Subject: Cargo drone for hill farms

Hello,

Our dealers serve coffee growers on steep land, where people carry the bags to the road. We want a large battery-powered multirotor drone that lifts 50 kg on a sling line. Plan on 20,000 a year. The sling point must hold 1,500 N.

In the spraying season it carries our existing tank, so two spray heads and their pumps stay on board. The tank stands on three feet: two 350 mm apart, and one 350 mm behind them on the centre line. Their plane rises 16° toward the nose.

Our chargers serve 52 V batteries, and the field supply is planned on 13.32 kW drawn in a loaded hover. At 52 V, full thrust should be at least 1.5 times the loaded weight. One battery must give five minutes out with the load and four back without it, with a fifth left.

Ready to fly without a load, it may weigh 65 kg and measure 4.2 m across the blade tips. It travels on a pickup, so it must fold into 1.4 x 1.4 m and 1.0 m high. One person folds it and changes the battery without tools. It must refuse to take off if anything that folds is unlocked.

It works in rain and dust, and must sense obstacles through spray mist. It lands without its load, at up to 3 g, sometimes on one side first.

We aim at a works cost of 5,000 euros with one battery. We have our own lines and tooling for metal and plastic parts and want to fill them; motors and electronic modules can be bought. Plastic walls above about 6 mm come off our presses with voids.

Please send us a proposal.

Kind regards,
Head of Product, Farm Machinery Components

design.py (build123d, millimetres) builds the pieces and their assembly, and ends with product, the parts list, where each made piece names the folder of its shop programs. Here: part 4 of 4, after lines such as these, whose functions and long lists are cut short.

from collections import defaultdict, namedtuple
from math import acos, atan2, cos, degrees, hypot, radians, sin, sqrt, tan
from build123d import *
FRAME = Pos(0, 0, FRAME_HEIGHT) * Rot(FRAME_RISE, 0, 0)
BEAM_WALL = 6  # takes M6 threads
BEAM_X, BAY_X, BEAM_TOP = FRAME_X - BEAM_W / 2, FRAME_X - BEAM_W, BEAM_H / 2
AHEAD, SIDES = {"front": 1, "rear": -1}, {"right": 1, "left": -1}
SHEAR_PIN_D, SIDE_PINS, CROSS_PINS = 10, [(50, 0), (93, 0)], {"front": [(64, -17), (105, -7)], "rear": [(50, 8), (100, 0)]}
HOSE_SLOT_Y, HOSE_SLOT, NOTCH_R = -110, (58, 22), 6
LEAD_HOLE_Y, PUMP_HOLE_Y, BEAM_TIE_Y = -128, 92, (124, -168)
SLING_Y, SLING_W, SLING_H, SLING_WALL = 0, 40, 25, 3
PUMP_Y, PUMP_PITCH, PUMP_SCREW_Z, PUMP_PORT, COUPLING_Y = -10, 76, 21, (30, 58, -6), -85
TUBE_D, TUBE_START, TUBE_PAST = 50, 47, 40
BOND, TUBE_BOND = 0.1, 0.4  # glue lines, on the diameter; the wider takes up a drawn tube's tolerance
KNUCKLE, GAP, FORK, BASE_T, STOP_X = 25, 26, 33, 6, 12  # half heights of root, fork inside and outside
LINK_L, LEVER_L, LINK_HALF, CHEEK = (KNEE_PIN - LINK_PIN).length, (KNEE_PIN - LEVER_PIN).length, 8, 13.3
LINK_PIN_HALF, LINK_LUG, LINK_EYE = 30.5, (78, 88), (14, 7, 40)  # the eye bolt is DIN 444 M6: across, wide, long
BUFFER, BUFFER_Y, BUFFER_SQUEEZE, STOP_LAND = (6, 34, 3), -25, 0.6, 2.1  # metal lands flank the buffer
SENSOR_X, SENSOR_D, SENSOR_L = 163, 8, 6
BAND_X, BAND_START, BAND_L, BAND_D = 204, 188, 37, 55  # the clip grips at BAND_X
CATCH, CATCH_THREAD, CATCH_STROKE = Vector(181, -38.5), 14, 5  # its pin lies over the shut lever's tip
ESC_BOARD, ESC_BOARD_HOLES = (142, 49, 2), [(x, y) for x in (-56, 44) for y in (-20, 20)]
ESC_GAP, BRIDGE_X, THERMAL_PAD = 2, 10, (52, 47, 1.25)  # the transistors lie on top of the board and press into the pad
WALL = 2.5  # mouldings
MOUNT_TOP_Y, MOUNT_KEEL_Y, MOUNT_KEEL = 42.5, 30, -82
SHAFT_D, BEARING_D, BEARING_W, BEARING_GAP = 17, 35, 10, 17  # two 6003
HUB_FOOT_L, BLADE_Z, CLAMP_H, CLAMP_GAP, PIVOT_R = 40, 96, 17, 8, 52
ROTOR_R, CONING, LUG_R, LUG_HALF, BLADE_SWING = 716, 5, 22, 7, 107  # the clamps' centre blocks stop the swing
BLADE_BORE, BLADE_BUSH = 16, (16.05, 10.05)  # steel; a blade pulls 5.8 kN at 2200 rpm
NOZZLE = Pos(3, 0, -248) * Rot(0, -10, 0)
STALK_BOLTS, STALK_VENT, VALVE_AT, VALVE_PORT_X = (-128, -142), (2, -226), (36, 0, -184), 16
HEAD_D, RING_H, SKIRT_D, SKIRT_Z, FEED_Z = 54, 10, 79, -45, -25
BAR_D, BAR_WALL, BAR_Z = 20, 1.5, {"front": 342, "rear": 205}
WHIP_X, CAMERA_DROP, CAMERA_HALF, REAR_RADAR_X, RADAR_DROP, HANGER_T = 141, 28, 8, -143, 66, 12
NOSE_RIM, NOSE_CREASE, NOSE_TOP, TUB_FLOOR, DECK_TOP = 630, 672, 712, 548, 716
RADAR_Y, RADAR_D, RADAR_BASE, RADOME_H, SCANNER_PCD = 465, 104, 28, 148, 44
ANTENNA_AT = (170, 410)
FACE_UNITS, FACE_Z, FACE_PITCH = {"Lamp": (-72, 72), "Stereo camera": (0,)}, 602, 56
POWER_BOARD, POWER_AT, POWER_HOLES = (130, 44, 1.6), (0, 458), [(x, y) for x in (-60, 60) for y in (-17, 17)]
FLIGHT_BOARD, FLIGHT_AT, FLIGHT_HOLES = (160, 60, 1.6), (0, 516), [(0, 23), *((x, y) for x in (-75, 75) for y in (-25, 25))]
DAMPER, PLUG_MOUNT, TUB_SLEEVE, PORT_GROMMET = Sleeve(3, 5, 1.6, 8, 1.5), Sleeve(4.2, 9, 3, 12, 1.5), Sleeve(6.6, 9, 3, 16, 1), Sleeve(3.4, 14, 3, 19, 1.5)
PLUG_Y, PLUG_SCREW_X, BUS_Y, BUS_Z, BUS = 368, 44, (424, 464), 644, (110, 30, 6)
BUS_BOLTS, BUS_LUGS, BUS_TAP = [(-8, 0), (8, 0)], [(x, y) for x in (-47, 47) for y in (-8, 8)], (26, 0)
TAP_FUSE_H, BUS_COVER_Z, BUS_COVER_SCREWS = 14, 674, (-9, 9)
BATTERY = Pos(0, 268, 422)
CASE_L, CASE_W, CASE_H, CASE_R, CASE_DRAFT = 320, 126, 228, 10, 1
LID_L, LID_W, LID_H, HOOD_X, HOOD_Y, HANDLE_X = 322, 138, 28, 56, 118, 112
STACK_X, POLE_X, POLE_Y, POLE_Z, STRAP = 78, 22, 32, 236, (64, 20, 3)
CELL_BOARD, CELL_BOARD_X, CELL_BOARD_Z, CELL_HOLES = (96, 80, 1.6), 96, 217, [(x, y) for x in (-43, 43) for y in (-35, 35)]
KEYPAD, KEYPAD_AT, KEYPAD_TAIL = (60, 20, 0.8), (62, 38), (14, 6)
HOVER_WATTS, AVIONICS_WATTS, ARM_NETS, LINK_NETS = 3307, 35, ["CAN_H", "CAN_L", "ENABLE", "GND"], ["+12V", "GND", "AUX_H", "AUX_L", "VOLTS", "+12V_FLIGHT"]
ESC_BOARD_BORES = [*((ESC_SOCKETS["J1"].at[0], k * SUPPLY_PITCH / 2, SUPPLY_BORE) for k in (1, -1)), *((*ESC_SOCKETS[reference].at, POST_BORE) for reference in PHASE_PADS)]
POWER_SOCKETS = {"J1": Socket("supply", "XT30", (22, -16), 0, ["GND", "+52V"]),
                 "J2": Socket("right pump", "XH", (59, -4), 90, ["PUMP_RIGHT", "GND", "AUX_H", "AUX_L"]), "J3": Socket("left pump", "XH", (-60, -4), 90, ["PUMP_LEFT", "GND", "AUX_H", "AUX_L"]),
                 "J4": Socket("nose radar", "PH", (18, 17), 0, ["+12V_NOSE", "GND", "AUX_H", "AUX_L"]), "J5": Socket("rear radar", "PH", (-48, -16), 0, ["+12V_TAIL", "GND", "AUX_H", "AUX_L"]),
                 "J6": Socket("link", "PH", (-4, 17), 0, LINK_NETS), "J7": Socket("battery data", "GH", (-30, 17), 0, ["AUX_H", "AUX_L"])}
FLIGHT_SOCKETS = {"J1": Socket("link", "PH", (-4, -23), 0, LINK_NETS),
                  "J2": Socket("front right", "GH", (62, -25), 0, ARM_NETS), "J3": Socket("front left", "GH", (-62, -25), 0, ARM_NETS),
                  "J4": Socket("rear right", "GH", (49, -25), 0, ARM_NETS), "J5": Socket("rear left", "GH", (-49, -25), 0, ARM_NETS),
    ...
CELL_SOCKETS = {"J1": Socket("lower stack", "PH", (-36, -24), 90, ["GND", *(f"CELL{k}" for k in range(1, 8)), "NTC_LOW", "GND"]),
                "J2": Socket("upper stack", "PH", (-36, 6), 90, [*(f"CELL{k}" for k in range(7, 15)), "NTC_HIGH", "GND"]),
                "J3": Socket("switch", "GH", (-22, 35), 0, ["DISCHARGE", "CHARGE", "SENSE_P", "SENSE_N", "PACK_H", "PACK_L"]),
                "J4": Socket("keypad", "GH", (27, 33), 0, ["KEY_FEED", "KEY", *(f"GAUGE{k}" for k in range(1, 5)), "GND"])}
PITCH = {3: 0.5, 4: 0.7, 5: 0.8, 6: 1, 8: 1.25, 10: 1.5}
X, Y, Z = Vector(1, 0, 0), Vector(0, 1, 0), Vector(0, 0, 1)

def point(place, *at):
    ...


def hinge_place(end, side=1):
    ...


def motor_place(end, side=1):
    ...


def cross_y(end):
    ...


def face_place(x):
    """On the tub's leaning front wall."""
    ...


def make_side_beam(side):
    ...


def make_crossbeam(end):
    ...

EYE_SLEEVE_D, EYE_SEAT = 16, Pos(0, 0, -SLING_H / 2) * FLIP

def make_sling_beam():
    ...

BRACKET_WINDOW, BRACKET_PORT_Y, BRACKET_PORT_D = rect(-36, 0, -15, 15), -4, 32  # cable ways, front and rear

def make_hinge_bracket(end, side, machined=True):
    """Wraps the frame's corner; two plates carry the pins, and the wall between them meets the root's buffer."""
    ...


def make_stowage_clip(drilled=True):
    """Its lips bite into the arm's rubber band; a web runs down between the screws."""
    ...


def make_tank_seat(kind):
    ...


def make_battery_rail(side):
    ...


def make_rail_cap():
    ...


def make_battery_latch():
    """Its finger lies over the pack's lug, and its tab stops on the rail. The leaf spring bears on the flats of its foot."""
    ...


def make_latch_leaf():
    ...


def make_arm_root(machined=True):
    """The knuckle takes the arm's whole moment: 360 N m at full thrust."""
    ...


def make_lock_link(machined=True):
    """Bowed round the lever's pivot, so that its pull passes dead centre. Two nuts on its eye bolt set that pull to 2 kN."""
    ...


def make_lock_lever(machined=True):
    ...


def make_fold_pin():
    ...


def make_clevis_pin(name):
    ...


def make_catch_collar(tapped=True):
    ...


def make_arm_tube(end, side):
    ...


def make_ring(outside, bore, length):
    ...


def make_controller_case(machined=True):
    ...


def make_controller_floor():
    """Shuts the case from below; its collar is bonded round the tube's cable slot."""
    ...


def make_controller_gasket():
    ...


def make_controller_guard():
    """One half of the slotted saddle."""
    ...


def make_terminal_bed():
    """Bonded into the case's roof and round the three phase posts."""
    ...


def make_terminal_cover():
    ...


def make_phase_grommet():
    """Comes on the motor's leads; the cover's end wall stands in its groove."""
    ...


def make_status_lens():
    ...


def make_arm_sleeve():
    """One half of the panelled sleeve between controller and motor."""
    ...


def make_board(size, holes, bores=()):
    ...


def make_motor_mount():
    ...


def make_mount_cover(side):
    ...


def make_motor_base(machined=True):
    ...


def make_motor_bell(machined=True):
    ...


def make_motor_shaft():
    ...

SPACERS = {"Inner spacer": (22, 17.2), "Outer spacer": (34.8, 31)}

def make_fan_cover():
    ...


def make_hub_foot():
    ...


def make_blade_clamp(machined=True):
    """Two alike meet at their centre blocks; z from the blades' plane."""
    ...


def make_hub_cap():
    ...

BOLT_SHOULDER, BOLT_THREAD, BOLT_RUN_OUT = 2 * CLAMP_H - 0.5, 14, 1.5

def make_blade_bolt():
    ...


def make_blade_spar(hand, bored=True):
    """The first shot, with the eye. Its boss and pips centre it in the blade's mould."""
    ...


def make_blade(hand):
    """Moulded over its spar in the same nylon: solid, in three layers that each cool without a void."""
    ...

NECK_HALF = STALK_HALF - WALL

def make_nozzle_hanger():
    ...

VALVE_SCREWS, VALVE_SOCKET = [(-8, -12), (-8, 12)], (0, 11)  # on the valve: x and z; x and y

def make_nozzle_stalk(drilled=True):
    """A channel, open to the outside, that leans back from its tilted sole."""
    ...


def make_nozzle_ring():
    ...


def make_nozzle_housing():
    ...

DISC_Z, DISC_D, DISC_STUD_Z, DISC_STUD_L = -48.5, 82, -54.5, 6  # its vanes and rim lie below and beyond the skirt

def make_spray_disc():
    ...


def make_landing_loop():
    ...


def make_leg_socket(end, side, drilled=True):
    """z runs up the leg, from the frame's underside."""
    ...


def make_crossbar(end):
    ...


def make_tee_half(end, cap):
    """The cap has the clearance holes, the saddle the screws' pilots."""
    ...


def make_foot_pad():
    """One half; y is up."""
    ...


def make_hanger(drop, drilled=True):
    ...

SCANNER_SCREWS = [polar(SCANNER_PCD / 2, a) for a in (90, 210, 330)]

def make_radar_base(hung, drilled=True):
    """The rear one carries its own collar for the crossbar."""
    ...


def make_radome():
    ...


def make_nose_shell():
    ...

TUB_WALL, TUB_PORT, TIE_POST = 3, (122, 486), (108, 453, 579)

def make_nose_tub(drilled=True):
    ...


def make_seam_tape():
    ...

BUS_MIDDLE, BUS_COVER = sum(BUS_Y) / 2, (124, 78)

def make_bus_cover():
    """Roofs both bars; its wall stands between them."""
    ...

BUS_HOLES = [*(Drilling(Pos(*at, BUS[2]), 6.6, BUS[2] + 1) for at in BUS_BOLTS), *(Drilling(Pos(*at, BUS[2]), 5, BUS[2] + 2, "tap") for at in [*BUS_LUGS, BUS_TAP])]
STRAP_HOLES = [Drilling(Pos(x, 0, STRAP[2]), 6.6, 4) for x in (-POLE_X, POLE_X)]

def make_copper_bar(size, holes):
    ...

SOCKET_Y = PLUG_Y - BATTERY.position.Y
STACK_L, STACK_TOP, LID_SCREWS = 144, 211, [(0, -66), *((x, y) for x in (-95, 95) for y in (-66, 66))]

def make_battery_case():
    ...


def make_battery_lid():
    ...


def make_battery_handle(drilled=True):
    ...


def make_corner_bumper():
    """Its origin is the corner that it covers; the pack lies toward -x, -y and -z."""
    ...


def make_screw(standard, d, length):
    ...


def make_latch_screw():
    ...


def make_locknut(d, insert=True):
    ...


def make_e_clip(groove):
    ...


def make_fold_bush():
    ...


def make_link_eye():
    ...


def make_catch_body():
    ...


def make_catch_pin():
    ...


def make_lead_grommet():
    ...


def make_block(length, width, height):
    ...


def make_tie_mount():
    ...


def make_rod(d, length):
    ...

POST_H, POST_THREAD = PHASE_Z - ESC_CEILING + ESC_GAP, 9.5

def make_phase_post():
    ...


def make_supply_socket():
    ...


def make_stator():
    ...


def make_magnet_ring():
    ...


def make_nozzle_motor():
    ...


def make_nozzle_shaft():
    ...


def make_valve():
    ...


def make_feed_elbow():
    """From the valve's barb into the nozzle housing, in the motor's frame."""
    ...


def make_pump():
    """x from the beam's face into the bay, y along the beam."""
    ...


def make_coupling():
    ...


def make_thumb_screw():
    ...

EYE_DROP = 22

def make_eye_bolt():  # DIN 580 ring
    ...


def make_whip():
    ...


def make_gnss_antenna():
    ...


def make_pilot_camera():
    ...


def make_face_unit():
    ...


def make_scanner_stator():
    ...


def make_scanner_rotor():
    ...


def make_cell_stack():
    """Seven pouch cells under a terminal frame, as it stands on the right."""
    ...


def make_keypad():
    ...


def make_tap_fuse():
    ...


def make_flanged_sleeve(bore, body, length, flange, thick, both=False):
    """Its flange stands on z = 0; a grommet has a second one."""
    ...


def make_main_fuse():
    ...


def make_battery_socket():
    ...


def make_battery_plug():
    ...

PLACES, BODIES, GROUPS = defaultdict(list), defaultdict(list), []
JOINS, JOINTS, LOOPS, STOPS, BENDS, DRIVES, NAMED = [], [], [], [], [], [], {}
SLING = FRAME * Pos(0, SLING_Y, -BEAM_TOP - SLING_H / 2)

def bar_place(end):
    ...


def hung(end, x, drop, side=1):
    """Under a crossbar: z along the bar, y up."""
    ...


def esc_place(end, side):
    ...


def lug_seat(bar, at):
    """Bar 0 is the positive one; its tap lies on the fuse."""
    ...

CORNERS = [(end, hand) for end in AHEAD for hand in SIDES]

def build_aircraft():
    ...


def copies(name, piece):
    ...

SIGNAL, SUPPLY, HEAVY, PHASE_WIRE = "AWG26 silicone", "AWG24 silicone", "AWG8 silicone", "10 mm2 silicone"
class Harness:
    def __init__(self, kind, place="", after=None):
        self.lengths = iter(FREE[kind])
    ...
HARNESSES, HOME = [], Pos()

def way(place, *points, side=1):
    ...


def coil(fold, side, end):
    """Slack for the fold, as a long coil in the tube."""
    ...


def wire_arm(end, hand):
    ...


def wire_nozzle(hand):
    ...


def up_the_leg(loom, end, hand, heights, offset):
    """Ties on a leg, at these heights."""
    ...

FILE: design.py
def wire_side(loom, hand):
    """A rear arm's loom runs in the side beam, and takes the pump's lead and hose, the aerial and the rear radar along."""
    side = SIDES[hand]
    fold, esc, motor = hinge_place("rear", side), esc_place("rear", side), motor_place("rear", side)
    near, far = (loom.hold(f"{end} beam tie", FRAME, (side * (BAY_X + BEAM_WALL + r), y, 0), -Y, tie=f"Side beam {hand}-1") for end, y, r in zip(AHEAD, BEAM_TIE_Y, (6.6, 7.7)))
    fan, branch = loom.hold("fan", HOME, (side * 108, 446, 620), (side * 4, -3, 1)), loom.hold("branch", FRAME, (side * BEAM_X, -80, -12), -Y)
    loom.run("fork", *way(HOME, (180, 392, 636), side=side), *way(FRAME, (BEAM_X + 1, 398, 22), (BEAM_X, 357, 0), (BEAM_X, 290, -2), side=side), near,
             branch, far, *way(fold, (-22, BRACKET_PORT_Y, 0), (10, -6, 0), (50, -6, 0)), *coil(fold, side, 420), "rise", cover="braid")
    loom.run(fan, "fork", cover="braid")
    loom.run("flight", *way(HOME, (54, 490, 605), (85, 470, 618), side=side), fan, cover="twisted")

    pump, port_x = NAMED[f"{hand} pump"], side * (BAY_X - PUMP_PORT[0])
    delivery = loom.end("delivery", pump, FRAME, (port_x, PUMP_Y - PUMP_PORT[1], PUMP_PORT[2]), -Y, "fitting")
    loom.run(delivery, *way(FRAME, (BAY_X, HOSE_SLOT_Y - 8, -3), side=side), far)
    inlet = loom.end("inlet", NAMED[f"rear {hand} valve"], motor * Pos(VALVE_AT), (VALVE_PORT_X, 0, 32), Z, "fitting")
    loom.run("rise", *way(esc, (-10, -14, 0), (120, -8, 4)), *way(motor, (5, -4, -32), (48, -3, -48), (62, -3, -86)), inlet)
    loom.ready_made("white silicone hose", 8, delivery, inlet)

    reference = "J2" if side > 0 else "J3"
    outlet, lead = loom.socket("pump outlet", "Power board-1", reference, keyed="length"), loom.end("pump", pump, FRAME, (port_x, PUMP_Y + PUMP_PORT[1], PUMP_PORT[2]), Y, "JST XH 4", row=X)
    loom.run(fan, outlet)
    loom.run(lead, *way(FRAME, (BAY_X, PUMP_HOLE_Y, -2), side=side), near, cover="sleeve")
    loom.wires(outlet, lead, POWER_SOCKETS[reference].nets, SUPPLY, 2)

    radio = loom.socket("radio", "Flight board-1", "J10" if side > 0 else "J11", exit=-Y, keyed="length")
    whip = loom.end("whip", NAMED[f"{hand} whip"], FRAME, (side * WHIP_X, cross_y("rear") + 7, -BEAM_TOP - 5), Y)
    loom.run(fan, *way(HOME, (82, 462, 590), (72, 490, 567), side=side), radio)
    loom.run(whip, *way(FRAME, (150, -175, -38), (172, -146, -40), (BEAM_X - 2.5, LEAD_HOLE_Y, 1 - BEAM_TOP), side=side), branch)
    loom.ready_made("coax", 1.4, radio, whip)
    if side > 0:
        return
    radar, outlet = loom.end("radar", NAMED["rear radar"], hung("rear", REAR_RADAR_X, RADAR_DROP), (0, 0, 3), -Z, "JST GH 4", row=Y), loom.socket("radar outlet", "Power board-1", "J5", keyed="length")
    loom.run(fan, outlet)
    loom.run(radar, *way(bar_place("rear"), (-180, 4, -50), (-192, 24, 0)), *up_the_leg(loom, "rear", hand, (262, 302), 2.5),
             *way(FRAME, (-176, -190, -78), (-BEAM_X - 2, -146, -52), (-BEAM_X - 2.5, LEAD_HOLE_Y, -BEAM_TOP)), branch, cover="sleeve")
    loom.wires(outlet, radar, POWER_SOCKETS["J5"].nets, amps=1)


def wire_nose():
    feed = Harness("Board supply", after="@avionics")
    fork = feed.hold("fork", HOME, (BUS_TAP[0], 442, 606), Z)
    feed.run(feed.socket("inlet", "Power board-1", "J1"), fork, cover="sleeve")
    for k, (net, pole, on, out) in enumerate((("+52V", "plus", "Tap fuse-1", -1), ("GND", "minus", "Bus bar-2", 1))):
        lug = feed.end(pole, on, HOME, lug_seat(k, BUS_TAP), Y * out, "ring M5", row=Z)
        feed.run(fork, *way(HOME, (BUS_TAP[0], BUS_Y[k] + out * 24, BUS_Z - 4)), lug)
        feed.wire(net, f"{pole}.1", f"inlet.{2 - k}", "AWG16 silicone", 5)

    link = Harness("Board link", after="@flight controller")
    link.run(link.socket("power", "Power board-1", "J6"), *way(HOME, (0, 484, 590)), link.socket("flight", "Flight board-1", "J1"), cover="twisted")
    link.wires("power", "flight", LINK_NETS, amps=1.4)

    data = Harness("Battery data", after="Battery plug-1")
    data.run(data.end("plug", "Battery plug-1", HOME, (-10, 472, NOSE_RIM), -Z), data.socket("power", "Power board-1", "J7"), cover="twisted")
    data.wires("plug", "power", POWER_SOCKETS["J7"].nets)

    for k, (hand, reference) in enumerate((("left", "J13"), ("right", "J12"))):
        lamp = Harness("Lamp lead", hand, "Lamp-1")
        lamp.run(lamp.end("lamp", f"Lamp-{k + 1}", face_place(FACE_UNITS["Lamp"][k]), (0, 0, 0), -Z), lamp.socket("outlet", "Flight board-1", reference, keyed="length"))
        lamp.wires("outlet", "lamp", FLIGHT_SOCKETS[reference].nets, amps=0.25)

    stereo = Harness("Stereo camera lead", after="Stereo camera-1")
    stereo.run(stereo.end("camera", "Stereo camera-1", face_place(0), (0, 0, 0), -Z), stereo.socket("input", "Flight board-1", "J7", keyed="length"))
    stereo.screened("input", "camera", FLIGHT_SOCKETS["J7"].nets, 0.2)

    pilot, bar = Harness("Pilot camera lead", after="@avionics"), bar_place("front")
    ties = [pilot.hold(f"bar tie {k}", bar, (x, -BAR_D / 2 - 1.7, 0), X, tie="Crossbar front-1") for k, x in enumerate((105,), 1)]
    pilot.run(pilot.end("camera", "Pilot camera-1", bar, (24, -12, -CAMERA_DROP - 22), X), *ties, *way(bar, (150, -24, 12)), *up_the_leg(pilot, "front", "right", (410, 455), 1.7),
              *way(HOME, (150, 430, 505), (*TUB_PORT, TUB_FLOOR), (85, 500, 600), (45, 508, 602)), pilot.socket("input", "Flight board-1", "J6", keyed="length"))
    pilot.screened("input", "camera", FLIGHT_SOCKETS["J6"].nets, 0.25)

    radar = Harness("Nose radar lead", after=NAMED["arms closed"])
    radar.run(radar.end("radar", NAMED["nose radar"], HOME, (0, RADAR_Y, DECK_TOP + 3), -Z, "JST GH 4", row=X), *way(HOME, (4, 492, 690), (12, 496, 620)), radar.socket("outlet", "Power board-1", "J4", keyed="length"), cover="sleeve")
    radar.wires("outlet", "radar", POWER_SOCKETS["J4"].nets, amps=1)

    for k, (hand, side) in enumerate(SIDES.items()):
        aerial = Harness("Position aerial", hand, NAMED["arms closed"])
        antenna = aerial.end("antenna", f"GNSS antenna-{k + 1}", HOME, (side * ANTENNA_AT[0], ANTENNA_AT[1], DECK_TOP - 16), -Z)
        receiver = aerial.socket("receiver", "Flight board-1", f"J{8 + k}", exit=-Y, keyed="length")
        aerial.run(antenna, *way(HOME, (160, 425, 668), (115, 480, 630), (78, 506, 575), side=side), receiver)
        aerial.ready_made("coax", 1.4, receiver, antenna)


def wire_battery():
    for k, (stack, over) in enumerate((("lower", [(46, -4, 238)]), ("upper", [(-20, 5, 234), (45, 5, 240)])), 1):
        taps = Harness(f"Cell taps {stack}", after="Battery board-1")
        taps.run(taps.end("cells", f"Cell stack-{k}", BATTERY * Rot(0, 0, 180 * (k - 1)), (32, -4, STACK_TOP), Z), *way(BATTERY, *over), taps.socket("monitor", "Battery board-1", f"J{k}", keyed="length"))
        taps.wires("cells", "monitor", CELL_SOCKETS[f"J{k}"].nets)
    switch = Harness("Protection switch lead", after="Battery board-1")
    switch.run(switch.end("switch", "Battery socket-1", BATTERY, (42, POLE_Y + 2 * POLE_X - 9, CASE_H + 4), -Y), *way(BATTERY, (58, 44, 240)), switch.socket("monitor", "Battery board-1", "J3"))
    switch.wires("monitor", "switch", CELL_SOCKETS["J3"].nets)
    keys = Harness("Keypad lead", after="Battery board-1")
    keys.run(keys.end("keypad", "Battery keypad-1", BATTERY, (*KEYPAD_AT, CASE_H + LID_H), -Z), *way(BATTERY, (92, 22, 234)), keys.socket("monitor", "Battery board-1", "J4"))
    keys.wires("monitor", "keypad", CELL_SOCKETS["J4"].nets)


ROPE_D = 6
ROPE_ON_FLOOR = [(110, -110), (255, -230), (480, -510), (630, -740), (480, -900), (320, -990), (250, -1120), (140, -1210), (150, -1365), (260, -1350), (360, -1230), (280, -970), (150, -945), (30, -1120),
                 (130, -1245), (320, -1180), (480, -1030), (820, -710), (915, -540), (860, -380), (700, -355), (480, -410), (390, -550), (500, -665), (730, -630), (890, -520), (1050, -280), (1290, 110), (1410, 560)]


def sling_rope():
    """A spliced loop in the eye, and nearly 7 m of line paid out on the ground."""
    ring = SLING * Pos(0, 0, -SLING_H / 2 - EYE_DROP - 17.5)
    over, splice = point(ring, 0, 0, 5 + ROPE_D / 2), ring.position - Z * 45
    loop = [(splice, Z), (point(ring, -9, 0, 0), Z), (over, X), (point(ring, 9, 0, 0), -Z), (splice, -Z)]
    spots = [Vector(splice.X, splice.Y, 20), *(Vector(x, y, ROPE_D / 2) for x, y in ROPE_ON_FLOOR)]
    level = [Vector((b - a).X, (b - a).Y).normalized() for a, b in zip(spots, spots[2:] + spots[-1:])]
    line = [(splice, -Z), (spots[0] + Z * 110, -Z), *zip(spots[1:], level)]
    return [{"d": ROPE_D, "finish": "#ff8a5c plastic", "through": [["frame", at, along] for at, along in loop + line[1:]]},
            {"d": ROPE_D + 4, "finish": "#ffc4b8 plastic", "through": [["frame", splice - Z * drop, -Z] for drop in (0, 90)]}]  # sleeve over the splice


def harnesses():
    for corner in CORNERS:
        wire_arm(*corner)
    for hand in SIDES:
        wire_nozzle(hand)
    wire_nose()
    wire_battery()
    return HARNESSES


# ---------------------------------------------------------------- parts list
WROUGHT, PROFILE, DIE_CAST, NYLON, BOLT_STEEL = "aluminium 6061-T6", "aluminium 6063-T6", "aluminium A380", "PA6-GF30", "bolt steel 23MnB4"
SATIN, ANODISED, BLACK, GREY = "#23262c paint", "black anodised aluminium", "#1f2126 plastic", "#aeb7c4 plastic"
MOTOR = "frameless brushless outrunner motor 140 x 20, 36N42P, 52 V 4000 W, 50 rpm/V"
NOZZLE_MOTOR = "sealed brushless motor 28 x 21 with driver, 52 V 60 W"
RADAR = "rotating phased-array radar with scan motor, 12 V 12 W"
PLUNGER = "spring-loaded indexing plunger M8, pin 5, stroke 5, 6 to 24 N"


def made(folder, material, finish):
    return {"folder": folder, "material": material, "finish": finish}


def bought(name, material, finish, grams, threads=()):
    return {"bought": name, "material": material, "finish": finish, "grams": grams, "threads": list(threads)}


def tapped(d, depth, along, mouths):
    return [{"male": False, "d": d, "pitch": PITCH[d], "from": at, "to": Vector(at) + along * depth} for at in mouths]


def stud(d, length, z=0):
    return [{"male": True, "d": d, "pitch": PITCH[d], "from": (0, 0, z), "to": (0, 0, z - length)}]


# The controllers are shut on a gasket. The nose sheds rain and drains. Every board is conformally coated
PIECES = {
    "Side beam right": made("side_beam_right", WROUGHT, SATIN),
    "Side beam left": made("side_beam_left", WROUGHT, SATIN),
    "Crossbeam front": made("crossbeam_front", WROUGHT, SATIN),
    "Crossbeam rear": made("crossbeam_rear", WROUGHT, SATIN),
    "Sling beam": made("sling_beam", WROUGHT, SATIN),
    "Hinge bracket front right": made("hinge_bracket_front_right", DIE_CAST, SATIN),
    "Hinge bracket front left": made("hinge_bracket_front_left", DIE_CAST, SATIN),
    "Hinge bracket rear right": made("hinge_bracket_rear_right", DIE_CAST, SATIN),
    "Hinge bracket rear left": made("hinge_bracket_rear_left", DIE_CAST, SATIN),
    "Stowage clip": made("stowage_clip", "PA6", BLACK),
    "Tank seat side": made("tank_seat_side", PROFILE, SATIN),
    "Tank seat rear": made("tank_seat_rear", PROFILE, SATIN),
    "Battery rail right": made("battery_rail_right", PROFILE, ANODISED),
    "Battery rail left": made("battery_rail_left", PROFILE, ANODISED),
    "Rail cap": made("rail_cap", "acetal (POM)", "white plastic"),
    "Battery latch": made("battery_latch", "zinc", "nickel"),
    "Latch leaf": {**made("latch_leaf", "stainless spring steel 301", "steel"), "flexible": True},
    "Arm root": made("arm_root", "aluminium A356", SATIN),
    "Lock link": made("lock_link", "aluminium 7075-T6", SATIN),
    "Lock lever": made("lock_lever", DIE_CAST, SATIN),
    "Lock buffer": made("lock_buffer", "TPU", "black rubber"),
    "Catch collar": made("catch_collar", NYLON, BLACK),
    "Fold pin": made("fold_pin", BOLT_STEEL, "zinc steel"),
    "Link pin": made("link_pin", BOLT_STEEL, "zinc steel"),
    "Lever pin": made("lever_pin", BOLT_STEEL, "zinc steel"),
    "Arm tube front right": made("arm_tube_front_right", "aluminium 7075-T6", "#4b505a paint"),
    "Arm tube front left": made("arm_tube_front_left", "aluminium 7075-T6", "#4b505a paint"),
    "Arm tube rear right": made("arm_tube_rear_right", "aluminium 7075-T6", "#4b505a paint"),
    "Arm tube rear left": made("arm_tube_rear_left", "aluminium 7075-T6", "#4b505a paint"),
    "Arm band": made("arm_band", "rubber EPDM", "black rubber"),
    "Controller case": made("controller_case", DIE_CAST, "#80868f paint"),
    "Controller guard": made("controller_guard", NYLON, BLACK),
    "Controller floor": made("controller_floor", NYLON, BLACK),
    "Controller gasket": made("controller_gasket", "foam", "black rubber"),
    "Controller board": made("controller_board", "FR4", "green plastic"),
    "Terminal bed": made("terminal_bed", NYLON, "#c9ced6 plastic"),
    "Terminal cover": made("terminal_cover", NYLON, "#c9ced6 plastic"),
    "Phase grommet": made("phase_grommet", "silicone", "grey plastic"),
    "Status lens front": made("status_lens", "PC", "#f0648c plastic"),
    "Status lens rear": made("status_lens", "PC", "#6fdc8c plastic"),
    "Arm sleeve": made("arm_sleeve", NYLON, BLACK),
    "Motor mount": made("motor_mount", WROUGHT, ANODISED),
    "Mount cover left": made("mount_cover_left", NYLON, BLACK),
    "Mount cover right": made("mount_cover_right", NYLON, BLACK),
    "Motor base": made("motor_base", DIE_CAST, SATIN),
    "Motor bell": made("motor_bell", DIE_CAST, "#d9dadc paint"),
    "Motor shaft": made("motor_shaft", "alloy steel 42CrMo4", "steel"),
    "Inner spacer": made("inner_spacer", WROUGHT, "aluminium"),
    "Outer spacer": made("outer_spacer", WROUGHT, "aluminium"),
    "Fan cover": made("fan_cover", NYLON, "#c9ced6 plastic"),
    "Hub foot": made("hub_foot", WROUGHT, SATIN),
    "Blade clamp": made("blade_clamp", "aluminium 7075-T6", SATIN),
    "Hub cap": made("hub_cap", NYLON, BLACK),
    "Blade bolt": made("blade_bolt", BOLT_STEEL, "zinc steel"),
    "Blade spar CCW": made("blade_spar_ccw", NYLON, "#a9afba plastic"),
    "Blade spar CW": made("blade_spar_cw", NYLON, "#a9afba plastic"),
    "Blade CCW": made("blade_ccw", NYLON, "#a9afba plastic"),
    "Blade CW": made("blade_cw", NYLON, "#a9afba plastic"),
    "Nozzle hanger": made("nozzle_hanger", PROFILE, SATIN),
    "Nozzle stalk": made("nozzle_stalk", NYLON, BLACK),
    "Nozzle ring": made("nozzle_ring", NYLON, "#f58a45 plastic"),
    "Nozzle housing": made("nozzle_housing", NYLON, BLACK),
    "Spray disc": made("spray_disc", "acetal (POM)", BLACK),
    "Landing loop": made("landing_loop", WROUGHT, SATIN),
    "Leg socket front right": made("leg_socket_front_right", NYLON, BLACK),
    "Leg socket front left": made("leg_socket_front_left", NYLON, BLACK),
    "Leg socket rear right": made("leg_socket_rear_right", NYLON, BLACK),
    "Leg socket rear left": made("leg_socket_rear_left", NYLON, BLACK),
    "Crossbar front": made("crossbar_front", WROUGHT, SATIN),
    "Tee cap front": made("tee_cap_front", NYLON, BLACK),
    "Tee saddle front": made("tee_saddle_front", NYLON, BLACK),
    "Crossbar rear": made("crossbar_rear", WROUGHT, SATIN),
    "Tee cap rear": made("tee_cap_rear", NYLON, BLACK),
    "Tee saddle rear": made("tee_saddle_rear", NYLON, BLACK),
    "Foot pad": made("foot_pad", NYLON, BLACK),
    "Radar hanger": made("radar_hanger", NYLON, BLACK),
    "Camera hanger": made("camera_hanger", NYLON, BLACK),
    "Radar base": made("radar_base", "ASA", "#474c57 plastic"),
    "Radar cradle": made("radar_cradle", "ASA", BLACK),
    "Radome": made("radome", "ASA", GREY),
    "Nose shell": made("nose_shell", "ASA", GREY),
    "Nose tub": made("nose_tub", "ASA", GREY),
    "Bus cover": made("bus_cover", "PC-ABS V0", BLACK),
    "Power board": made("power_board", "FR4", "green plastic"),
    "Flight board": made("flight_board", "FR4", "green plastic"),
    "Bus bar": made("bus_bar", "copper", "tin"),
    "Cell strap": made("cell_strap", "copper", "tin"),
    "Battery case": made("battery_case", "PC-ABS V0", "#c8ccd3 plastic"),
    "Battery lid": made("battery_lid", "PC-ABS V0", "#c8ccd3 plastic"),
    "Battery handle": made("battery_handle", NYLON, "#c8ccd3 plastic"),
    "Corner bumper": made("corner_bumper", "rubber EPDM", "#9ea5b1 plastic"),
    "Battery board": made("battery_board", "FR4", "green plastic"),
    "Bearing outer ring": {"bought": "BEARING 6003"},
    "Bearing inner ring": {"bought": "BEARING 6003"},
    "Stator": bought(MOTOR, "copper", "copper", 1150),
    "Magnet ring": bought(MOTOR, "steel", "steel", 470),
    "Shaft washer": bought("washer 8.4 x 22 x 2", "steel", "zinc steel", 5),
    "Pin washer": bought("wide washer 6.4 x 18 x 1.6", "steel", "zinc steel", 3),
    "Washer M8": {"bought": "ISO7089 M8"},
    "Latch spring": bought("light wave spring 5.3 x 9, 1.2 free, 30 N at 0.5", "spring steel", "steel", 0.1),
    "Blade washer": bought("PTFE thrust washer 10 x 30 x 1", "PTFE", "white plastic", 1.4),
    "Blade bush": bought("hardened steel bush 10 x 16 x 14", "steel", "steel", 13),
    "Fold bush": bought("flanged plain bush 12 x 14 x 12", "bronze", "bronze", 6),
    "Link eye": bought("eye bolt M6 x 40, DIN 444 B, grade 8.8", "steel", "zinc steel", 12, stud(6, LINK_EYE[2] - 10, -10)),
    "Eye spacer": bought("round spacer 6.2 x 10 x 4.5", "PA6", BLACK, 0.3),
    "Catch body": bought(PLUNGER, "stainless steel", "blackened steel", 5, stud(8, CATCH_THREAD, CATCH_THREAD)),
    "Catch pin": bought(PLUNGER, "stainless steel", "blackened steel", 6),
    "Mount pin": bought("slotted roll pin 6 x 60, ISO 8752", "steel", "zinc steel", 8),
    "Shear pin": bought("slotted roll pin 10 x 12, ISO 8752", "steel", "blackened steel", 4.5),
    "Lock magnet": {"bought": "MAGNET 6x3"},
    "Lock sensor": bought("potted round Hall switch 3.3 V 5 mA with leads", "PBT", BLACK, 1),
    "E-clip 5": {"bought": "DIN6799 5", "flexible": True},
    "E-clip 7": {"bought": "DIN6799 7", "flexible": True},
    "Thermal pad": bought("insulating thermal pad 52 x 47 x 1.25, 6 W/m K", "silicone", "grey plastic", 9),
    "Phase post": bought("solder-in power terminal M5, 120 A", "brass", "tin", 4, tapped(5, POST_THREAD, -Z, [(0, 0, POST_H)])),
    "Supply socket": bought("keyed two-pole socket for 6 mm bullet plugs, 100 V 120 A", "PA6", "yellow plastic", 9),
    "Nozzle motor": bought(NOZZLE_MOTOR, "steel", SATIN, 60, tapped(3, 5, -Z, [(0, y, -RING_H - WALL) for y in (-9.5, 9.5)])),
    "Nozzle shaft": bought(NOZZLE_MOTOR, "stainless steel", "steel", 6, stud(3, DISC_STUD_L, DISC_STUD_Z)),
    "Nozzle valve": bought("solenoid valve 52 V 5 W with 8 mm compression fitting", "PP", BLACK, 75, tapped(4, 2 * NECK_HALF, Y, [(x, -NECK_HALF, z) for x, z in VALVE_SCREWS])),
    "Feed elbow": bought("formed clear hose elbow 13 x 8", "TPU", "#dfe8f5 plastic", 7),
    "Hanger knob": bought("high thumb screw M5 x 10", "PA6", BLACK, 7, stud(5, 10)),
    "Pump": bought("impeller pump 52 V 100 W with driver and flow meter", "PP", BLACK, 420),
    "Tank lock knob": bought("star knob 40 with M6 stud", "PA6", BLACK, 22, stud(6, 6)),
    "Eye bolt": bought("lifting eye bolt M10 x 40, 230 kg", "steel", "zinc steel", 115, stud(10, 40)),
    "Link antenna": bought("stud-mount whip antenna 2.4 GHz with coax lead", "TPU", BLACK, 14, stud(6, 6)),
    "GNSS antenna": bought("helical RTK antenna with coax lead", "ASA", GREY, 40, stud(10, 16)),
    "Pilot camera": bought("pilot camera 12 V 3 W", "PC", BLACK, 160, tapped(4, 2 * CAMERA_HALF, X, [(-CAMERA_HALF, 0, 0)])),
    "Lamp": bought("twin LED lamp 12 V 3 W", "aluminium", SATIN, 28),
    "Stereo camera": bought("stereo vision module 12 V 2 W", "aluminium", SATIN, 28),
    "Radar scanner": bought(RADAR, "aluminium", "aluminium", 190, tapped(4, 9, Z, [(x, y, 3) for x, y in SCANNER_SCREWS])),
    "Radar antenna": bought(RADAR, "aluminium", "green plastic", 230),
    "Cell stack": bought("lithium pouch cell stack 7S 26 V 40 Ah, 20 C for 10 s, with thermistor", "lithium cell", "aluminium", 6400,
                         tapped(6, 12, -Z, [(POLE_X, y, POLE_Z) for y in (-POLE_Y, POLE_Y)]) + tapped(3, 7, -Z, [(CELL_BOARD_X + x, y, CELL_BOARD_Z) for x, y in CELL_HOLES])),
    "Main fuse": bought("bolt-down fuse 70 V 500 A", "copper", "tin", 45),
    "Tap fuse": bought("stud-mount terminal fuse 80 V 10 A, M5", "PBT", "red plastic", 9, stud(5, BUS[2]) + tapped(5, 9, -Z, [(0, 0, TAP_FUSE_H)])),
    "Battery keypad": bought("sealed membrane keypad with one key, four LEDs 3 V and a lead", "PET", "#8b929e plastic", 4),
    "Battery socket": bought("blade socket 100 V 500 A, 800 A for 10 s, with shunt and solid-state protection switch", "PBT", BLACK, 160,
                             tapped(6, 8, -Z, [(x, POLE_Y + 2 * POLE_X, POLE_Z) for x in (-POLE_X, POLE_X)]) + tapped(4, 8, Z, [(x, SOCKET_Y - 22, CASE_H) for x in (-PLUG_SCREW_X, PLUG_SCREW_X)])),
    "Battery plug": bought("blade connector 100 V 500 A, 800 A for 10 s, with guide pins and precharge contact", "PBT", BLACK, 260,
                           tapped(6, 11, -Z, [(x, y, BUS_Z) for y in BUS_Y for x, _ in BUS_BOLTS]) + tapped(4, 9, Z, [(x, PLUG_Y, NOSE_RIM) for x in (-PLUG_SCREW_X, PLUG_SCREW_X)])
                           + tapped(4, 11, -Z, [(x, BUS_MIDDLE, BUS_Z) for x in BUS_COVER_SCREWS])),
    "Terminal screw": {"bought": "ISO7380 M5x8"},
    "Tie mount": bought("adhesive cable tie mount 19 x 19", "PA6", BLACK, 1),
    "Eye sleeve": bought("round spacer sleeve 10.5 x 16 x 22", "aluminium", "aluminium", 7),
    "Latch screw": bought("shoulder screw 5 x 10, M4", "stainless steel", "steel", 4, stud(4, 8, -10)),
    "Lead grommet": bought("flanged sleeve grommet 15 x 17", "rubber EPDM", "black rubber", 1),
    "Port grommet": bought("slit cable grommet 3 x 14", "rubber EPDM", "black rubber", 1),
    "Board damper": bought("gel damping grommet 3 x 5 x 8", "silicone", "blue plastic", 0.2),
    "Plug mount": bought("rubber bush 4.2 x 9 with bonded steel sleeve and washer", "rubber EPDM", "black rubber", 1),
    "Tub sleeve": bought("flanged compression limiter 6.6 x 9 x 3", "steel", "zinc steel", 2),
    "Seam tape": bought("closed-cell foam sealing tape 3 x 1.5", "foam", "black rubber", 1),
    "Button screw M3x6": {"bought": "ISO7380 M3x6"},
    "Button screw M3x8": {"bought": "ISO7380 M3x8"},
    "Button screw M4x8": {"bought": "ISO7380 M4x8"},
    "Button screw M4x10": {"bought": "ISO7380 M4x10"},
    "Button screw M4x12": {"bought": "ISO7380 M4x12"},
    "Button screw M4x16": {"bought": "ISO7380 M4x16", "finish": "blackened steel"},
    "Button screw M4x25": {"bought": "ISO7380 M4x25", "finish": "blackened steel"},
    "Button screw M5x8": {"bought": "ISO7380 M5x8", "finish": "blackened steel"},
    "Button screw M5x10": {"bought": "ISO7380 M5x10", "finish": "blackened steel"},
    "Button screw M5x16": {"bought": "ISO7380 M5x16", "finish": "blackened steel"},
    "Button screw M5x40": {"bought": "ISO7380 M5x40", "finish": "blackened steel"},
    "Button screw M6x10": {"bought": "ISO7380 M6x10"},
    "Button screw M6x12": {"bought": "ISO7380 M6x12", "finish": "blackened steel"},
    "Button screw M8x16": {"bought": "ISO7380 M8x16"},
    "Cap screw M4x12": {"bought": "ISO4762 M4x12"},
    "Cap screw M4x20": {"bought": "ISO4762 M4x20"},
    "Cap screw M4x45": {"bought": "ISO4762 M4x45"},
    "Cap screw M5x16": {"bought": "ISO4762 M5x16", "finish": "blackened steel"},
    "Cap screw M6x10": {"bought": "ISO4762 M6x10"},
    "Cap screw M6x20": {"bought": "ISO4762 M6x20"},
    "Cap screw M6x45": {"bought": "ISO4762 M6x45"},
    "Tapping screw 2.9x9.5": {"bought": "TAPPING 2.9x9.5"},
    "Tapping screw 2.9x13": {"bought": "TAPPING 2.9x13"},
    "Tapping screw 2.9x19": {"bought": "TAPPING 2.9x19"},
    "Tapping screw 3.5x16": {"bought": "TAPPING 3.5x16", "finish": "blackened steel"},
    "Tapping screw 3.5x19": {"bought": "TAPPING 3.5x19", "finish": "blackened steel"},
    "Tapping screw 4.2x13": {"bought": "TAPPING 4.2x13"},
    "Nut M6": {"bought": "ISO4032 M6"},
    "Locknut M3": {"bought": "ISO10511 M3"},
    "Locknut M4": {"bought": "ISO10511 M4"},
    "Locknut M5": {"bought": "ISO7040 M5"},
    "Locknut M6": {"bought": "ISO7040 M6"},
    "Locknut M8": {"bought": "ISO7040 M8"},
    "Locknut M10": {"bought": "ISO7040 M10"},
}
PIECES["Blade bolt"]["threads"] = stud(8, BOLT_THREAD - BOLT_RUN_OUT, -BOLT_SHOULDER - BOLT_RUN_OUT)

if __name__ == "__main__":
    order = build_aircraft()
    assembly = Compound(children=[
        *copies("Side beam right", make_side_beam(1)),  # Side beam right
        *copies("Side beam left", make_side_beam(-1)),  # Side beam left
        *copies("Crossbeam front", make_crossbeam("front")),  # Crossbeam front
        *copies("Crossbeam rear", make_crossbeam("rear")),  # Crossbeam rear
        *copies("Sling beam", make_sling_beam()),  # Sling beam
        *copies("Hinge bracket front right", make_hinge_bracket("front", 1)),  # Hinge bracket front right
        *copies("Hinge bracket front left", make_hinge_bracket("front", -1)),  # Hinge bracket front left
        *copies("Hinge bracket rear right", make_hinge_bracket("rear", 1)),  # Hinge bracket rear right
        *copies("Hinge bracket rear left", make_hinge_bracket("rear", -1)),  # Hinge bracket rear left
        *copies("Stowage clip", make_stowage_clip()),  # Stowage clip
        *copies("Tank seat side", make_tank_seat("side")),  # Tank seat side
        *copies("Tank seat rear", make_tank_seat("rear")),  # Tank seat rear
        *copies("Battery rail right", make_battery_rail(1)),  # Battery rail right
        *copies("Battery rail left", make_battery_rail(-1)),  # Battery rail left
        *copies("Rail cap", make_rail_cap()),  # Rail cap
        *copies("Battery latch", make_battery_latch()),  # Battery latch
        *copies("Latch leaf", make_latch_leaf()),  # Latch leaf
        *copies("Arm root", make_arm_root()),  # Arm root
        *copies("Lock link", make_lock_link()),  # Lock link
        *copies("Lock lever", make_lock_lever()),  # Lock lever
        *copies("Lock buffer", make_block(*BUFFER)),  # Lock buffer
        *copies("Catch collar", make_catch_collar()),  # Catch collar
        *copies("Fold pin", make_fold_pin()),  # Fold pin
        *copies("Link pin", make_clevis_pin("Link pin")),  # Link pin
        *copies("Lever pin", make_clevis_pin("Lever pin")),  # Lever pin
        *copies("Arm tube front right", make_arm_tube("front", 1)),  # Arm tube front right
        *copies("Arm tube front left", make_arm_tube("front", -1)),  # Arm tube front left
        *copies("Arm tube rear right", make_arm_tube("rear", 1)),  # Arm tube rear right
        *copies("Arm tube rear left", make_arm_tube("rear", -1)),  # Arm tube rear left
        *copies("Arm band", make_ring(BAND_D, TUBE_D + BOND, BAND_L)),  # Arm band
        *copies("Controller case", make_controller_case()),  # Controller case
        *copies("Controller guard", make_controller_guard()),  # Controller guard
        *copies("Controller floor", make_controller_floor()),  # Controller floor
        *copies("Controller gasket", make_controller_gasket()),  # Controller gasket
        *copies("Controller board", make_board(ESC_BOARD, ESC_BOARD_HOLES, ESC_BOARD_BORES)),  # Controller board
        *copies("Terminal bed", make_terminal_bed()),  # Terminal bed
        *copies("Terminal cover", make_terminal_cover()),  # Terminal cover
        *copies("Phase grommet", make_phase_grommet()),  # Phase grommet
        *copies("Status lens front", make_status_lens()),  # Status lens front
        *copies("Status lens rear", make_status_lens()),  # Status lens rear
        *copies("Arm sleeve", make_arm_sleeve()),  # Arm sleeve
        *copies("Motor mount", make_motor_mount()),  # Motor mount
        *copies("Mount cover left", make_mount_cover(1)),  # Mount cover left
        *copies("Mount cover right", make_mount_cover(-1)),  # Mount cover right
        *copies("Motor base", make_motor_base()),  # Motor base
        *copies("Motor bell", make_motor_bell()),  # Motor bell
        *copies("Motor shaft", make_motor_shaft()),  # Motor shaft
        *copies("Inner spacer", make_ring(*SPACERS["Inner spacer"], BEARING_GAP)),  # Inner spacer
        *copies("Outer spacer", make_ring(*SPACERS["Outer spacer"], BEARING_GAP)),  # Outer spacer
        *copies("Fan cover", make_fan_cover()),  # Fan cover
        *copies("Hub foot", make_hub_foot()),  # Hub foot
        *copies("Blade clamp", make_blade_clamp()),  # Blade clamp
        *copies("Hub cap", make_hub_cap()),  # Hub cap
        *copies("Blade bolt", make_blade_bolt()),  # Blade bolt
        *copies("Blade spar CCW", make_blade_spar(1)),  # Blade spar CCW
        *copies("Blade spar CW", make_blade_spar(-1)),  # Blade spar CW
        *copies("Blade CCW", make_blade(1)),  # Blade CCW
        *copies("Blade CW", make_blade(-1)),  # Blade CW
        *copies("Nozzle hanger", make_nozzle_hanger()),  # Nozzle hanger
        *copies("Nozzle stalk", make_nozzle_stalk()),  # Nozzle stalk
        *copies("Nozzle ring", make_nozzle_ring()),  # Nozzle ring
        *copies("Nozzle housing", make_nozzle_housing()),  # Nozzle housing
        *copies("Spray disc", make_spray_disc()),  # Spray disc
        *copies("Landing loop", make_landing_loop()),  # Landing loop
        *copies("Leg socket front right", make_leg_socket("front", 1)),  # Leg socket front right
        *copies("Leg socket front left", make_leg_socket("front", -1)),  # Leg socket front left
        *copies("Leg socket rear right", make_leg_socket("rear", 1)),  # Leg socket rear right
        *copies("Leg socket rear left", make_leg_socket("rear", -1)),  # Leg socket rear left
        *copies("Crossbar front", make_crossbar("front")),  # Crossbar front
        *copies("Tee cap front", make_tee_half("front", cap=True)),  # Tee cap front
        *copies("Tee saddle front", make_tee_half("front", cap=False)),  # Tee saddle front
        *copies("Crossbar rear", make_crossbar("rear")),  # Crossbar rear
        *copies("Tee cap rear", make_tee_half("rear", cap=True)),  # Tee cap rear
        *copies("Tee saddle rear", make_tee_half("rear", cap=False)),  # Tee saddle rear
        *copies("Foot pad", make_foot_pad()),  # Foot pad
        *copies("Radar hanger", make_hanger(RADAR_DROP)),  # Radar hanger
        *copies("Camera hanger", make_hanger(CAMERA_DROP)),  # Camera hanger
        *copies("Radar base", make_radar_base(hung=False)),  # Radar base
        *copies("Radar cradle", make_radar_base(hung=True)),  # Radar cradle
        *copies("Radome", make_radome()),  # Radome
        *copies("Nose shell", make_nose_shell()),  # Nose shell
        *copies("Nose tub", make_nose_tub()),  # Nose tub
        *copies("Bus cover", make_bus_cover()),  # Bus cover
        *copies("Power board", make_board(POWER_BOARD, POWER_HOLES)),  # Power board
        *copies("Flight board", make_board(FLIGHT_BOARD, [], [(*at, DAMPER.body) for at in FLIGHT_HOLES])),  # Flight board
        *copies("Bus bar", make_copper_bar(BUS, BUS_HOLES)),  # Bus bar
        *copies("Cell strap", make_copper_bar(STRAP, STRAP_HOLES)),  # Cell strap
        *copies("Battery case", make_battery_case()),  # Battery case
        *copies("Battery lid", make_battery_lid()),  # Battery lid
        *copies("Battery handle", make_battery_handle()),  # Battery handle
        *copies("Corner bumper", make_corner_bumper()),  # Corner bumper
        *copies("Battery board", make_board(CELL_BOARD, CELL_HOLES)),  # Battery board
        *copies("Bearing outer ring", make_ring(BEARING_D, 23, BEARING_W)),  # Bearing outer ring
        *copies("Bearing inner ring", make_ring(22.8, SHAFT_D, BEARING_W)),  # Bearing inner ring
        *copies("Stator", make_stator()),  # Stator
        *copies("Magnet ring", make_magnet_ring()),  # Magnet ring
        *copies("Shaft washer", make_ring(22, 8.4, 2)),  # Shaft washer
        *copies("Pin washer", make_ring(18, 6.4, 1.6)),  # Pin washer
        *copies("Washer M8", make_ring(16, 8.4, 1.6)),  # Washer M8
        *copies("Latch spring", make_ring(9, 5.3, 0.5)),  # Latch spring
        *copies("Blade washer", make_ring(30, 10.2, CLAMP_GAP - LUG_HALF)),  # Blade washer
        *copies("Blade bush", make_ring(*BLADE_BUSH, 2 * LUG_HALF)),  # Blade bush
        *copies("Fold bush", make_fold_bush()),  # Fold bush
        *copies("Link eye", make_link_eye()),  # Link eye
        *copies("Eye spacer", make_ring(10, 6.2, LINK_HALF - LINK_EYE[1] / 2)),  # Eye spacer
        *copies("Catch body", make_catch_body()),  # Catch body
        *copies("Catch pin", make_catch_pin()),  # Catch pin

        *copies("Mount pin", make_ring(6.04, 3.6, 2 * MOUNT_KEEL_Y)),  # Mount pin
        *copies("Shear pin", make_ring(SHEAR_PIN_D + 0.04, 6, BASE_T + BEAM_WALL)),  # Shear pin
        *copies("Lock magnet", make_rod(6, 3)),  # Lock magnet
        *copies("Lock sensor", make_rod(SENSOR_D, SENSOR_L)),  # Lock sensor
        *copies("E-clip 5", make_e_clip(5)),  # E-clip 5
        *copies("E-clip 7", make_e_clip(7)),  # E-clip 7
        *copies("Thermal pad", make_block(*THERMAL_PAD)),  # Thermal pad
        *copies("Phase post", make_phase_post()),  # Phase post
        *copies("Supply socket", make_supply_socket()),  # Supply socket
        *copies("Nozzle motor", make_nozzle_motor()),  # Nozzle motor
        *copies("Nozzle shaft", make_nozzle_shaft()),  # Nozzle shaft
        *copies("Nozzle valve", make_valve()),  # Nozzle valve
        *copies("Feed elbow", make_feed_elbow()),  # Feed elbow
        *copies("Hanger knob", make_thumb_screw()),  # Hanger knob
        *copies("Pump", make_pump()),  # Pump
        *copies("Tank lock knob", make_coupling()),  # Tank lock knob
        *copies("Eye bolt", make_eye_bolt()),  # Eye bolt
        *copies("Link antenna", make_whip()),  # Link antenna
        *copies("GNSS antenna", make_gnss_antenna()),  # GNSS antenna
        *copies("Pilot camera", make_pilot_camera()),  # Pilot camera
        *copies("Lamp", make_face_unit()),  # Lamp
        *copies("Stereo camera", make_face_unit()),  # Stereo camera
        *copies("Radar scanner", make_scanner_stator()),  # Radar scanner
        *copies("Radar antenna", make_scanner_rotor()),  # Radar antenna
        *copies("Cell stack", make_cell_stack()),  # Cell stack
        *copies("Main fuse", make_main_fuse()),  # Main fuse
        *copies("Tap fuse", make_tap_fuse()),  # Tap fuse
        *copies("Battery keypad", make_keypad()),  # Battery keypad
        *copies("Battery socket", make_battery_socket()),  # Battery socket
        *copies("Battery plug", make_battery_plug()),  # Battery plug
        *copies("Terminal screw", make_screw("ISO7380", 5, 8)),  # Terminal screw
        *copies("Tie mount", make_tie_mount()),  # Tie mount
        *copies("Eye sleeve", make_ring(EYE_SLEEVE_D, 10.5, SLING_H - SLING_WALL)),  # Eye sleeve
        *copies("Latch screw", make_latch_screw()),  # Latch screw
        *copies("Lead grommet", make_lead_grommet()),  # Lead grommet
        *copies("Port grommet", make_flanged_sleeve(*PORT_GROMMET._replace(body=PORT_GROMMET.body - BOND))),  # Port grommet
        *copies("Board damper", make_flanged_sleeve(*DAMPER, both=True)),  # Board damper
        *copies("Plug mount", make_flanged_sleeve(*PLUG_MOUNT)),  # Plug mount
        *copies("Tub sleeve", make_flanged_sleeve(*TUB_SLEEVE)),  # Tub sleeve
        *copies("Seam tape", make_seam_tape()),  # Seam tape
        *copies("Button screw M3x6", make_screw("ISO7380", 3, 6)),  # Button screw M3x6
        *copies("Button screw M3x8", make_screw("ISO7380", 3, 8)),  # Button screw M3x8
        *copies("Button screw M4x8", make_screw("ISO7380", 4, 8)),  # Button screw M4x8
        *copies("Button screw M4x10", make_screw("ISO7380", 4, 10)),  # Button screw M4x10
        *copies("Button screw M4x12", make_screw("ISO7380", 4, 12)),  # Button screw M4x12
        *copies("Button screw M4x16", make_screw("ISO7380", 4, 16)),  # Button screw M4x16
        *copies("Button screw M4x25", make_screw("ISO7380", 4, 25)),  # Button screw M4x25
        *copies("Button screw M5x8", make_screw("ISO7380", 5, 8)),  # Button screw M5x8
        *copies("Button screw M5x10", make_screw("ISO7380", 5, 10)),  # Button screw M5x10
        *copies("Button screw M5x16", make_screw("ISO7380", 5, 16)),  # Button screw M5x16
        *copies("Button screw M5x40", make_screw("ISO7380", 5, 40)),  # Button screw M5x40
        *copies("Button screw M6x10", make_screw("ISO7380", 6, 10)),  # Button screw M6x10
        *copies("Button screw M6x12", make_screw("ISO7380", 6, 12)),  # Button screw M6x12
        *copies("Button screw M8x16", make_screw("ISO7380", 8, 16)),  # Button screw M8x16
        *copies("Cap screw M4x12", make_screw("ISO4762", 4, 12)),  # Cap screw M4x12
        *copies("Cap screw M4x20", make_screw("ISO4762", 4, 20)),  # Cap screw M4x20
        *copies("Cap screw M4x45", make_screw("ISO4762", 4, 45)),  # Cap screw M4x45
        *copies("Cap screw M5x16", make_screw("ISO4762", 5, 16)),  # Cap screw M5x16
        *copies("Cap screw M6x10", make_screw("ISO4762", 6, 10)),  # Cap screw M6x10
        *copies("Cap screw M6x20", make_screw("ISO4762", 6, 20)),  # Cap screw M6x20
        *copies("Cap screw M6x45", make_screw("ISO4762", 6, 45)),  # Cap screw M6x45
        *copies("Tapping screw 2.9x9.5", make_screw("TAPPING", 2.9, 9.5)),  # Tapping screw 2.9x9.5
        *copies("Tapping screw 2.9x13", make_screw("TAPPING", 2.9, 13)),  # Tapping screw 2.9x13
        *copies("Tapping screw 2.9x19", make_screw("TAPPING", 2.9, 19)),  # Tapping screw 2.9x19
        *copies("Tapping screw 3.5x16", make_screw("TAPPING", 3.5, 16)),  # Tapping screw 3.5x16
        *copies("Tapping screw 3.5x19", make_screw("TAPPING", 3.5, 19)),  # Tapping screw 3.5x19
        *copies("Tapping screw 4.2x13", make_screw("TAPPING", 4.2, 13)),  # Tapping screw 4.2x13
        *copies("Nut M6", make_locknut(6, insert=False)),  # Nut M6
        *copies("Locknut M3", make_locknut(3)),  # Locknut M3
        *copies("Locknut M4", make_locknut(4)),  # Locknut M4
        *copies("Locknut M5", make_locknut(5)),  # Locknut M5
        *copies("Locknut M6", make_locknut(6)),  # Locknut M6
        *copies("Locknut M8", make_locknut(8)),  # Locknut M8
        *copies("Locknut M10", make_locknut(10)),  # Locknut M10
    ])

    eye = point(SLING, 0, 0, -SLING_H / 2 - EYE_DROP - 8)
    feeds = [{"of": "water", "bar": 1, "bore": 5, "in": point(motor * Pos(VALVE_AT), VALVE_PORT_X, 0, -34), "out": point(motor * NOZZLE, HEAD_D / 2 - 5, 0, FEED_Z)}
             for motor in (motor_place("rear", side) for side in SIDES.values())]  # from each valve to its disc
    levers, catches = ([f"{end} {hand} {joint}" for end, hand in CORNERS] for joint in ("lever", "catch"))
    speeds = {**{f"{end} {hand} rotor": -AHEAD[end] * SIDES[hand] for end, hand in CORNERS}, **{f"rear {hand} spray disc": 1 for hand in SIDES}, "nose radar": 0.5, "rear radar": 0.5}
    product = {
        "name": "Folding cargo quadcopter",
        "yearly": 20000,
        "pieces": PIECES,
        "bodies": BODIES,
        "joins": JOINS,
        "joints": sorted(JOINTS, key=lambda joint: (joint["on"] != "frame", "blade" in joint["name"])),
        "loops": LOOPS,
        "stops": STOPS,
        "bends": BENDS,
        "drives": DRIVES,
        "tools": [{"on": "Eye bolt-1", "at": eye, "payload_kg": 50}],
        "balances": True,
        "harnesses": harnesses(),
        "cables": sling_rope(),
        "order": order,
        "show": [*({"move": dict.fromkeys(joints, value), "seconds": seconds} for joints, value, seconds in ((catches, CATCH_STROKE, 0.2), (levers, 90, 1), (levers, 0, 1), (catches, 0, 0.2))),
                 {"light": True, "seconds": 0.3},
                 *({"move": {joint: 360 * turns * speed for joint, speed in speeds.items()}, "seconds": seconds, "steady": True} for turns, seconds in ((1, 1.2), (6, 2.8)))],
        "carries": [{"on": ["Eye bolt-1"], "newtons": 500}],
        "spec": {"grams": 58000, "volts": 52, "watts": 4 * HOVER_WATTS + AVIONICS_WATTS, "loads": [{"on": "Eye bolt-1", "newtons": 1500, "way": -Z, "at": eye}], "flows": feeds},
    }
